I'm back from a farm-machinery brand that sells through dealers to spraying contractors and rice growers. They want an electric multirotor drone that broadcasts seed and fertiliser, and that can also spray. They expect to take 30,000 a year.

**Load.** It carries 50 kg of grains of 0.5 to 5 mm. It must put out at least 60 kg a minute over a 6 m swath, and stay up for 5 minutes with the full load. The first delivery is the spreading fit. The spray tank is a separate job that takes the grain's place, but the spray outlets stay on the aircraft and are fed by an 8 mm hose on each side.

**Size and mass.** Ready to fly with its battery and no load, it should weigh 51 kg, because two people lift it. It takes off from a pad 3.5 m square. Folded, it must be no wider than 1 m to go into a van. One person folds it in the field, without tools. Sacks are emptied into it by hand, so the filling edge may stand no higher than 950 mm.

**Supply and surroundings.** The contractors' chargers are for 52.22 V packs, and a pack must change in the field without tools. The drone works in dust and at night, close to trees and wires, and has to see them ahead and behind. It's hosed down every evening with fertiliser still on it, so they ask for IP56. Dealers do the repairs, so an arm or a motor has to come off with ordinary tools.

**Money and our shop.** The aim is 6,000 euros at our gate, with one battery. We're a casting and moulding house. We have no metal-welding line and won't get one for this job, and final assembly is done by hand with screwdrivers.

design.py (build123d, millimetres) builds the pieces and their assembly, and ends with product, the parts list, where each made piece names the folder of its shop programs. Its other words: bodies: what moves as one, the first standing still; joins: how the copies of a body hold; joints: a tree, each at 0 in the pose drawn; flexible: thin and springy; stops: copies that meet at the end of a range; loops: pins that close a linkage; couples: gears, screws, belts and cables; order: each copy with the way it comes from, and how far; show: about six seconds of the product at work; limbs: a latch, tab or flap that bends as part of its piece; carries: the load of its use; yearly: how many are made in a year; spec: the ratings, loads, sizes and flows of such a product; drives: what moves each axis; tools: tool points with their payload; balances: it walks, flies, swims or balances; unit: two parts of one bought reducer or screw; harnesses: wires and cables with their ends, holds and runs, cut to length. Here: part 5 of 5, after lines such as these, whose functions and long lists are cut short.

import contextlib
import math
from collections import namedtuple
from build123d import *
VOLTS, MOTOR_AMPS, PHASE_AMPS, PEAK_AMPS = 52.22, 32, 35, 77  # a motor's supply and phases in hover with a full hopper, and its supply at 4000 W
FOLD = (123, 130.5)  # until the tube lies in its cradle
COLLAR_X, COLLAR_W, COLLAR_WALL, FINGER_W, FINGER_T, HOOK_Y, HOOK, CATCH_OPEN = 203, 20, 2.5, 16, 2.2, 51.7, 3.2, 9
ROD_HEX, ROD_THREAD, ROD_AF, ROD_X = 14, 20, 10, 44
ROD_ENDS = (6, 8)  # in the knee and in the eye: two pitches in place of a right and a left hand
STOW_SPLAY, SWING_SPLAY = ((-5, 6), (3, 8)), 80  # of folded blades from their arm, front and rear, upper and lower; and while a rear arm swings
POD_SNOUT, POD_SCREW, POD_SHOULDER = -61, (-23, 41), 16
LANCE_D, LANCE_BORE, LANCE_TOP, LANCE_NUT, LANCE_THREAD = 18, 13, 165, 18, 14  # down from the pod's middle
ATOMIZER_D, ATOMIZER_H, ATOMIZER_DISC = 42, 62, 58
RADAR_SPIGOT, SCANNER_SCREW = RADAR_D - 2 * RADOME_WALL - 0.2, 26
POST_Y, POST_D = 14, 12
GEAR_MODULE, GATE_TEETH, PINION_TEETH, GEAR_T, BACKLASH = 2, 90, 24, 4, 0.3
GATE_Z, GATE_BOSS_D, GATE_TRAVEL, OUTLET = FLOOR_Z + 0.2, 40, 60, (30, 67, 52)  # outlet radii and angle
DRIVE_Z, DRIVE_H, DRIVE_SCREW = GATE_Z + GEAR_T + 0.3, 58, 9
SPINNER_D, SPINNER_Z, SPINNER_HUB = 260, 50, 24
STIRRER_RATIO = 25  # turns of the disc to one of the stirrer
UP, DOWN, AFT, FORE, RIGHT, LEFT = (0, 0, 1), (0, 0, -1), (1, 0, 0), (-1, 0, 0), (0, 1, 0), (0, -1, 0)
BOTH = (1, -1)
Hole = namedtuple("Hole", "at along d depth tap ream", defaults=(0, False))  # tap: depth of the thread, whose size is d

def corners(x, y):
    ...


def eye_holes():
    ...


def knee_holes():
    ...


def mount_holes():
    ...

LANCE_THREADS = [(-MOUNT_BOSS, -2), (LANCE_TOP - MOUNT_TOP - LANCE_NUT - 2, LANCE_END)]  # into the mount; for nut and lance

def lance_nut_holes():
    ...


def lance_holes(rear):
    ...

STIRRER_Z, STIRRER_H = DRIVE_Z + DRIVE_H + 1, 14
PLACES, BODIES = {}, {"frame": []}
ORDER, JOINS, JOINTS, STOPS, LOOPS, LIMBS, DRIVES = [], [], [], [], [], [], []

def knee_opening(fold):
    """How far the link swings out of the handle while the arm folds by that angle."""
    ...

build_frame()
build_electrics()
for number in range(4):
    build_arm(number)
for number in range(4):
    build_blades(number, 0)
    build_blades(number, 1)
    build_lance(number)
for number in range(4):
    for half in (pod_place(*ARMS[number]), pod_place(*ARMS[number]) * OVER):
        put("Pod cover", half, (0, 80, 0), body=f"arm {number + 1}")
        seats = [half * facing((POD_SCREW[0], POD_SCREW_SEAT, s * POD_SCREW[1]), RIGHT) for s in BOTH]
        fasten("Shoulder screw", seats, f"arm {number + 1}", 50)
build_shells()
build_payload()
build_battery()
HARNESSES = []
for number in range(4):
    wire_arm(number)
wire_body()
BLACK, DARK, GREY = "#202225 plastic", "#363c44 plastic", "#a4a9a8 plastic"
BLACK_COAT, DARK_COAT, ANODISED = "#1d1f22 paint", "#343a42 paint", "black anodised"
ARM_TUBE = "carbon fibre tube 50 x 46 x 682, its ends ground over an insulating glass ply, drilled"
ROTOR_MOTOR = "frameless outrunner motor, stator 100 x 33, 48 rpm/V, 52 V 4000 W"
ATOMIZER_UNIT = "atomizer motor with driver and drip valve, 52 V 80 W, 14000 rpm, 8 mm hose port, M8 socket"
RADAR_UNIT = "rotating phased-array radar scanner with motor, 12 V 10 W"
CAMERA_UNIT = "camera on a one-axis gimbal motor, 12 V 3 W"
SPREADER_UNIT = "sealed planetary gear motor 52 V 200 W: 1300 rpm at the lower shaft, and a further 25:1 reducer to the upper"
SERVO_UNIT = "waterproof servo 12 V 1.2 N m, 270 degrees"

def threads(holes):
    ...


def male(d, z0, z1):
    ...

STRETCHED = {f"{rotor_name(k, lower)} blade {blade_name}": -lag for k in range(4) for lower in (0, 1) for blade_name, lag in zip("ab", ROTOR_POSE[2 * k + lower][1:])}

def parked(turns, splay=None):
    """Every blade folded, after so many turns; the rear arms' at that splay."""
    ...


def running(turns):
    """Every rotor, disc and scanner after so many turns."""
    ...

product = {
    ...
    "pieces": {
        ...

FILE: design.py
        "Left front fork": {"folder": "left_front_fork", "material": "aluminium A380", "finish": BLACK_COAT},
        "Left rear fork": {"folder": "left_rear_fork", "material": "aluminium A380", "finish": BLACK_COAT},
        "Right rear fork": {"folder": "right_rear_fork", "material": "aluminium A380", "finish": BLACK_COAT},
        "Front socket": {"folder": "front_socket", "material": "aluminium A380", "finish": BLACK_COAT},
        "Rear socket": {"folder": "rear_socket", "material": "aluminium A380", "finish": BLACK_COAT},
        "Arm root": {"folder": "arm_root", "material": "aluminium A380", "finish": BLACK_COAT},
        "Latch handle": {"folder": "latch_handle", "material": "aluminium A380", "finish": BLACK_COAT},
        "Handle sleeve": {"folder": "handle_sleeve", "material": "TPE", "finish": "black rubber"},
        "Arm collar": {"folder": "arm_collar", "material": "PA6", "finish": BLACK},
        "Tee clamp": {"folder": "tee_clamp", "material": "PA6-GF30", "finish": BLACK},
        "Arm cradle": {"folder": "arm_cradle", "material": "PA6-GF30", "finish": BLACK},
        "Friction plate": {"folder": "friction_plate", "material": "acetal (POM)", "finish": GREY},
        "Latch eye": {"folder": "latch_eye", "material": "aluminium 6061-T6", "finish": ANODISED, "threads": threads(eye_holes())},
        "Latch rod": {"folder": "latch_rod", "material": "stainless steel 420", "finish": "stainless steel", "threads": [male(d, s * ROD_HEX / 2, s * (ROD_HEX / 2 + ROD_THREAD)) for d, s in zip(ROD_ENDS, BOTH)]},
        "Rod shaft": {"folder": "rod_shaft", "material": "stainless steel 316", "finish": "stainless steel", "threads": threads(knee_holes())},
        "Motor mount": {"folder": "motor_mount", "material": "aluminium 6061-T6", "finish": "aluminium", "threads": threads(mount_holes()[-1:])},
        "Motor foot": {"folder": "motor_foot", "material": "aluminium 6061-T6", "finish": "aluminium"},
        "Motor base": {"folder": "motor_base", "material": "aluminium A380", "finish": DARK_COAT},
        "Motor bell": {"folder": "motor_bell", "material": "aluminium A380", "finish": DARK_COAT},
        "Blade clamp": {"folder": "blade_clamp", "material": "aluminium A380", "finish": DARK_COAT},
        "Controller housing": {"folder": "controller_housing", "material": "aluminium A380", "finish": DARK_COAT},
        "Module housing": {"folder": "module_housing", "material": "aluminium A380", "finish": DARK_COAT},
        "Motor shaft": {"folder": "motor_shaft", "material": "stainless steel 420", "finish": "stainless steel"},
        "Shaft cap": {"folder": "shaft_cap", "material": "TPE", "finish": "black rubber"},
        "Fan cover": {"folder": "fan_cover", "material": "PA6-GF30", "finish": DARK},
        "CCW blade": {"folder": "ccw_blade", "material": "PA6-GF30", "finish": "#f4f4f0 plastic"},
        "CW blade": {"folder": "cw_blade", "material": "PA6-GF30", "finish": "#f4f4f0 plastic"},
        "Window grommet": {"folder": "window_grommet", "material": "foam", "finish": "black rubber"},
        "Fork grommet": {"folder": "fork_grommet", "material": "foam", "finish": "black rubber"},
        "Arm bung": {"folder": "arm_bung", "material": "foam", "finish": "black rubber"},
        "Port grommet": {"folder": "port_grommet", "material": "foam", "finish": "black rubber"},
        "Pod cover": {"folder": "pod_cover", "material": "foam", "finish": "#3c4247 plastic"},  # expanded polypropylene
        "Controller bracket": {"folder": "controller_bracket", "material": "PA6-GF30", "finish": DARK},
        "Controller lens": {"folder": "controller_lens", "material": "PC", "finish": "clear"},
        "Thermal pad": {"folder": "thermal_pad", "material": "silicone", "finish": "grey rubber"},  # filled, self-adhesive gap pad
        "Controller gasket": {"folder": "controller_gasket", "material": "foam", "finish": "black rubber"},  # closed-cell, adhesive-backed
        "Module gasket": {"folder": "module_gasket", "material": "foam", "finish": "black rubber"},  # closed-cell, adhesive-backed
        "Controller board": {"folder": "controller_board", "material": "FR4", "finish": BLACK},
        "Power board": {"folder": "power_board", "material": "FR4", "finish": BLACK},
        "Cable board": {"folder": "cable_board", "material": "FR4", "finish": BLACK},
        "Avionics board": {"folder": "avionics_board", "material": "FR4", "finish": BLACK},
        "Lance shaft": {"folder": "lance_shaft", "material": "aluminium 7075-T6", "finish": ANODISED, "threads": [male(LANCE_D, *span) for span in LANCE_THREADS]},
        "Lance nut": {"folder": "lance_nut", "material": "PA6-GF30", "finish": BLACK, "threads": threads(lance_nut_holes())},
        "Front lance": {"folder": "front_lance", "material": "PA6-GF30", "finish": DARK, "threads": threads(lance_holes(0))},
        "Rear lance": {"folder": "rear_lance", "material": "PA6-GF30", "finish": DARK, "threads": threads(lance_holes(1))},
        "Atomizer disc": {"folder": "atomizer_disc", "material": "acetal (POM)", "finish": BLACK},
        "Nose mask": {"folder": "nose_mask", "material": "ASA", "finish": GREY},
        "Nose deck": {"folder": "nose_deck", "material": "ASA", "finish": GREY},
        "Tail cover": {"folder": "tail_cover", "material": "ASA", "finish": GREY},
        "Tail tray": {"folder": "tail_tray", "material": "ASA", "finish": GREY},
        "Radome": {"folder": "radome", "material": "ASA", "finish": GREY},
        "Nose radar base": {"folder": "nose_radar_base", "material": "PBT-GF30", "finish": DARK},
        "Rear radar base": {"folder": "rear_radar_base", "material": "PBT-GF30", "finish": DARK},
        "Radar stay": {"folder": "radar_stay", "material": "PBT-GF30", "finish": DARK},
        "Camera bracket": {"folder": "camera_bracket", "material": "aluminium 6063-T6", "finish": ANODISED},
        "Board tray": {"folder": "board_tray", "material": "PBT-GF30 V0", "finish": BLACK},
        "Bus post": {"folder": "bus_post", "material": "copper", "finish": "copper"},
        "Battery rail": {"folder": "battery_rail", "material": "aluminium 6063-T6", "finish": ANODISED},
        "Battery case": {"folder": "battery_case", "material": "PC-ABS V0", "finish": BLACK},
        "Battery lid": {"folder": "battery_lid", "material": "PC-ABS V0", "finish": DARK},
        "Battery handle": {"folder": "battery_handle", "material": "PA6-GF30", "finish": DARK},
        "Battery catch": {"folder": "battery_catch", "material": "PA6-GF30", "finish": DARK},
        "Hopper": {"folder": "hopper", "material": "HDPE", "finish": "#e6eaea plastic"},
        "Throat ring": {"folder": "throat_ring", "material": "HDPE", "finish": "#e6eaea plastic"},
        "Rim seal": {"folder": "rim_seal", "material": "rubber EPDM", "finish": "black rubber"},
        "Spreader skirt": {"folder": "spreader_skirt", "material": "PA6-GF30", "finish": BLACK},
        "Spreader body": {"folder": "spreader_body", "material": "PA6-GF30", "finish": BLACK},
        "Lead cover": {"folder": "lead_cover", "material": "PA6-GF30", "finish": BLACK},
        "Stirrer": {"folder": "stirrer", "material": "PA6-GF30", "finish": BLACK},
        "Spinner disc": {"folder": "spinner_disc", "material": "PA6-GF30", "finish": BLACK},
        "Buckle": {"folder": "buckle", "material": "PA6", "finish": BLACK},
        "Gate wheel": {"folder": "gate_wheel", "material": "acetal (POM)", "finish": "white plastic"},
        "Gate pinion": {"folder": "gate_pinion", "material": "PA6", "finish": BLACK},
        "Arm tube": {"bought": ARM_TUBE + " for a rear arm", "material": "carbon fibre", "grams": 315, "finish": "#34363b plastic"},
        "Right front tube": {"bought": ARM_TUBE + " for the right front arm", "material": "carbon fibre", "grams": 315, "finish": "#34363b plastic"},
        "Left front tube": {"bought": ARM_TUBE + " for the left front arm", "material": "carbon fibre", "grams": 315, "finish": "#34363b plastic"},
        "Stator": {"bought": ROTOR_MOTOR, "grams": 830, "finish": "copper"},
        "Magnet ring": {"bought": ROTOR_MOTOR, "grams": 340, "finish": DARK_COAT},
        "Bearing outer": {"bought": "BEARING 6805"},
        "Bearing inner": {"bought": "BEARING 6805"},
        "Circlip": {"bought": "circlip DIN 471 25 x 1.2", "material": "stainless spring steel 301", "grams": 2, "finish": "stainless steel", "flexible": True},
        "Bearing spring": {"bought": "wave spring washer 25.2 x 28.6 x 0.6, 1.6 free, 250 N at 1.0", "material": "stainless spring steel 301", "grams": 0.7, "finish": "stainless steel"},
        "Blade washer": {"bought": "PTFE friction washer 12.2 x 28 x 1", "material": "PTFE", "grams": 1, "finish": "#d8cfb0 plastic"},
        "Blade spring": {"bought": "wave spring washer 12.2 x 26 x 0.5, 1.6 free, 300 N at 1.0", "material": "stainless spring steel 301", "grams": 1.6, "finish": "stainless steel"},
        "Blade bush": {"bought": "spacer bush 8 x 12 x 15", "material": "stainless steel 304", "grams": 7, "finish": "stainless steel"},
        "Latch pad": {"bought": "FOOT 12x3"},
        "Link pin": {"bought": "coiled spring pin ISO 8750 6 x 26", "material": "stainless spring steel 301", "grams": 4, "finish": "stainless steel"},
        "Buckle pin": {"bought": "coiled spring pin ISO 8750 3 x 55", "material": "stainless spring steel 301", "grams": 2, "finish": "stainless steel"},
        "Arm detector": {"bought": "flat inductive proximity switch 12 V, NPN open collector, IP67", "grams": 6, "finish": BLACK},
        "Aerial": {"bought": "stub aerial 2.4 and 5.8 GHz", "grams": 15, "finish": BLACK},
        "Controller header": {"bought": "sealed board connector IP67, 100 V: five 5.5 mm bullet contacts of 80 A for 6 mm2, with O-rings, and an M5 4-pole socket", "grams": 22, "finish": BLACK},
        "Atomizer": {"bought": ATOMIZER_UNIT, "grams": 170, "finish": DARK_COAT, "threads": threads([Hole((0, s * ATOMIZER_D / 2, -8), (0, -s, 0), 3, 7, 7) for s in BOTH])},
        "Atomizer rotor": {"bought": ATOMIZER_UNIT, "grams": 14, "finish": "stainless steel", "threads": [male(4, -5.5, -13)]},
        "Radar drive": {"bought": RADAR_UNIT, "grams": 190, "finish": "aluminium", "threads": threads([Hole((x, y, 0), UP, 3, 7.5, 7.5) for x, y in corners(SCANNER_SCREW, SCANNER_SCREW)])},
        "Radar antenna": {"bought": RADAR_UNIT, "grams": 130, "finish": "aluminium"},
        "Twin lamp": {"bought": "twin LED lamp 12 V 5 W, IP67", "grams": 45, "finish": BLACK},
        "Stereo bar": {"bought": "stereo camera module 12 V 3 W", "grams": 70, "finish": BLACK},
        "Upper camera": {"bought": "sealed barrel camera, 10 mm, 12 V 1 W", "grams": 5, "finish": BLACK},
        "Gimbal": {"bought": CAMERA_UNIT, "grams": 65, "finish": DARK, "threads": threads([Hole((0, s * 14, 0), DOWN, 3, 8, 8) for s in BOTH])},
        "Camera": {"bought": CAMERA_UNIT, "grams": 35, "finish": BLACK},
        "Radio card": {"bought": "radio link card 2.4 and 5.8 GHz, 12 V 4 W, with a sealed front", "grams": 30, "finish": "green paint"},
        "Damper": {"bought": "silicone damping grommet M3, 7 x 5.6", "material": "silicone", "grams": 0.2, "finish": "grey rubber"},
        "Scale module": {"bought": "three-channel load cell amplifier 12 V, CAN, IP67", "grams": 50, "finish": DARK},
        "Side load cell": {"bought": "beam load cell 50 kg with right-hand platen", "material": "aluminium 6061-T6", "grams": 62, "finish": BLACK_COAT},
        "Left load cell": {"bought": "beam load cell 50 kg with left-hand platen", "material": "aluminium 6061-T6", "grams": 62, "finish": BLACK_COAT},
        "Front load cell": {"bought": "flanged beam load cell 50 kg with platen", "material": "aluminium 6061-T6", "grams": 65, "finish": BLACK_COAT},
        "Positioning antenna": {"bought": "RTK GNSS antenna with receiver 12 V, CAN", "grams": 50, "finish": GREY},
        "Battery connector": {"bought": "blade connector 60 V 350 A with M6 studs", "grams": 85, "finish": BLACK, "threads": [{**male(6, 0, 0), "from": [0, s * POST_Y, 0], "to": [9, s * POST_Y, 0]} for s in BOTH]},
        "Board terminal": {"bought": "solder-in flanged terminal bush M6, tinned copper, 350 A", "material": "copper", "grams": 8, "finish": "copper"},
        "Cell stack": {"bought": "lithium battery module, 14 pouch cells 52.22 V 30 Ah 345 A, with protection board (BMS), precharging switch, sealed keypad with power button and charge lights, fuse, thermistor and a blade socket potted behind its contacts", "grams": 11050, "finish": "aluminium"},
        "Battery vent": {"bought": "press-in vent 12 mm with PTFE membrane, IP66", "grams": 2, "finish": BLACK},
        "Hose valve": {"bought": "hose tee 8 mm with check valve", "material": "PP", "grams": 15, "finish": GREY},
        "Spreader drive": {"bought": SPREADER_UNIT, "grams": 420, "finish": BLACK_COAT, "threads": threads([Hole((x, y, 0), UP, 4, 9, 9) for x, y in corners(DRIVE_SCREW, DRIVE_SCREW)])},
        "Spreader shaft": {"bought": SPREADER_UNIT, "grams": 90, "finish": "stainless steel", "threads": [male(8, SPINNER_Z + 0.5, SPINNER_Z - 13)]},
        "Stirrer shaft": {"bought": SPREADER_UNIT, "grams": 30, "finish": "stainless steel", "threads": [male(8, STIRRER_Z + STIRRER_H - 0.5, STIRRER_Z + STIRRER_H + 13)]},
        "Gate servo": {"bought": SERVO_UNIT, "grams": 70, "finish": BLACK},
        "Servo shaft": {"bought": SERVO_UNIT, "grams": 5, "finish": "brass"},
        "Spreader controller": {"bought": "sealed motor and servo controller 60 V 5 A, CAN, IP67", "grams": 160, "finish": BLACK_COAT},
        "Lock knob": {"bought": "star knob screw M6 x 20 with a nylon locking patch", "grams": 21, "finish": BLACK, "threads": [male(6, 0, 20)]},
        "Standoff": {"bought": "hexagon standoff M4 x 10, male and female", "material": "brass C360", "grams": 3, "finish": "brass", "threads": [male(4, 0, -6), *threads([Hole((0, 0, 10), DOWN, 4, 8, 8)])]},
        "Screw M2x5": {"bought": "ISO4762 M2x5", "finish": "stainless steel"},
        "Screw M2x10": {"bought": "ISO4762 M2x10", "finish": "stainless steel"},
        "Screw M3x6": {"bought": "ISO4762 M3x6", "finish": "stainless steel"},
        "Screw M3x8": {"bought": "ISO4762 M3x8", "finish": "stainless steel"},
        "Screw M3x10": {"bought": "ISO4762 M3x10", "finish": "stainless steel"},
        "Screw M3x20": {"bought": "ISO4762 M3x20", "finish": "stainless steel"},
        "Screw M3x40": {"bought": "ISO4762 M3x40", "finish": "stainless steel"},
        "Screw M4x8": {"bought": "ISO4762 M4x8", "finish": "stainless steel"},
        "Screw M4x10": {"bought": "ISO4762 M4x10", "finish": "stainless steel"},
        "Screw M4x14": {"bought": "ISO4762 M4x14", "finish": "stainless steel"},
        "Screw M4x18": {"bought": "ISO4762 M4x18", "finish": "stainless steel"},
        "Screw M4x35": {"bought": "ISO4762 M4x35", "finish": "stainless steel"},
        "Screw M5x10": {"bought": "ISO4762 M5x10", "finish": "stainless steel"},
        "Screw M5x45": {"bought": "ISO4762 M5x45", "finish": "stainless steel"},
        "Screw M6x16": {"bought": "ISO4762 M6x16", "finish": "stainless steel"},
        "Screw M6x25": {"bought": "ISO4762 M6x25", "finish": "stainless steel"},
        "Screw M6x85": {"bought": "socket cap screw M6 x 85, A4-80, with 10 of thread", "material": "stainless steel 316", "grams": 22, "finish": "stainless steel", "threads": [male(6, -75, -85)]},
        "Blade bolt": {"bought": "ISO4017 M8x35", "finish": "stainless steel"},
        "Pivot bolt": {"bought": "hexagon bolt M10 x 90, A2-80, with 16 of thread", "material": "stainless steel 304", "grams": 66, "finish": "stainless steel", "threads": [male(10, -74, -90)]},
        "Hose bush": {"bought": "rubber sleeve 15.4 x 17.6 x 8", "material": "rubber EPDM", "grams": 1, "finish": "black rubber"},
        "Lead grommet": {"bought": "rubber cable sleeve 4.3 x 8.4 x 37", "material": "rubber EPDM", "grams": 2, "finish": "black rubber"},
        "Pivot spacer": {"bought": "chamfered round spacer 10.3 x 14 x 50", "material": "aluminium 6061-T6", "grams": 10, "finish": "aluminium"},
        "Shoulder screw": {"bought": "socket shoulder screw 5 x 16, M4", "material": "stainless steel 304", "grams": 5, "finish": "stainless steel", "threads": [male(4, -POD_SHOULDER, -POD_SHOULDER - 8)]},
        "Jam nut": {"bought": "ISO4035 M8", "finish": "stainless steel"},
        "Locknut M4": {"bought": "ISO10511 M4", "finish": "stainless steel"},
        "Locknut M5": {"bought": "ISO7040 M5", "finish": "stainless steel"},
        "Locknut M6": {"bought": "ISO7040 M6", "finish": "stainless steel"},
        "Locknut M8": {"bought": "ISO7040 M8", "finish": "stainless steel"},
        "Locknut M10": {"bought": "ISO7040 M10", "finish": "stainless steel"},
        "Knob insert": {"bought": "INSERT M6x6"},
        "Crush sleeve": {"bought": "round spacer 5.3 x 8 x 30", "material": "aluminium 6061-T6", "grams": 2, "finish": "aluminium"},
        "Washer M5": {"bought": "ISO7089 M5", "finish": "stainless steel"},
        "Washer M8": {"bought": "ISO7089 M8", "finish": "stainless steel"},
        "Conical washer": {"bought": "conical spring washer DIN 6796 M6, 2.0 free", "material": "stainless spring steel 301", "grams": 1.4, "finish": "stainless steel"},
        "Tapping screw 8": {"bought": "TAPPING 2.9x8", "finish": "stainless steel"},
        "Tapping screw 9": {"bought": "TAPPING 2.9x9.5", "finish": "stainless steel"},
        "Tapping screw 13": {"bought": "TAPPING 2.9x13", "finish": "stainless steel"},
    },
    "bodies": BODIES,
    "joins": JOINS,
    "joints": JOINTS,
    "stops": STOPS,
    "loops": LOOPS,
    "limbs": LIMBS,
    "couples": [{"follows": "gate", "drive": "pinion", "ratio": -PINION_TEETH / GATE_TEETH, "between": ["Gate wheel-1", "Gate pinion-1"]},
                {"follows": "stirrer", "drive": "spinner", "ratio": 1 / STIRRER_RATIO, "between": ["Stirrer shaft-1", "Spreader shaft-1"], "unit": True}],
    "drives": DRIVES,
    "tools": [{"on": "Hopper-1", "at": [-50, 0, 520], "payload_kg": 50}],
    "carries": [{"on": ["Hopper-1"], "newtons": 490}],
    "balances": True,  # it flies
    "harnesses": HARNESSES,
    "order": ORDER,
    "show": [
        {"move": running(0.5) | STRETCHED | {"camera": -60}, "seconds": 1},
        {"move": running(2.5) | {"pinion": -GATE_TRAVEL * GATE_TEETH / PINION_TEETH}, "seconds": 2, "steady": True},
        {"move": running(3) | {"pinion": 0, "camera": 0}, "seconds": 0.8},
        {"move": parked(3, SWING_SPLAY) | {f"catch {n}": CATCH_OPEN for n in range(1, 5)}, "seconds": 0.7},
        {"move": {f"latch {n}": knee_opening(FOLD[0]) for n in (1, 2)}, "seconds": 1},
        {"move": {f"latch {n}": knee_opening(FOLD[1]) for n in (3, 4)}, "seconds": 1},
        {"move": parked(3) | {f"catch {n}": 0 for n in range(1, 5)}, "seconds": 0.4},
    ],
    "spec": {"grams": 51000, "size": [None, None, 840], "volts": VOLTS, "ip": 56},
}
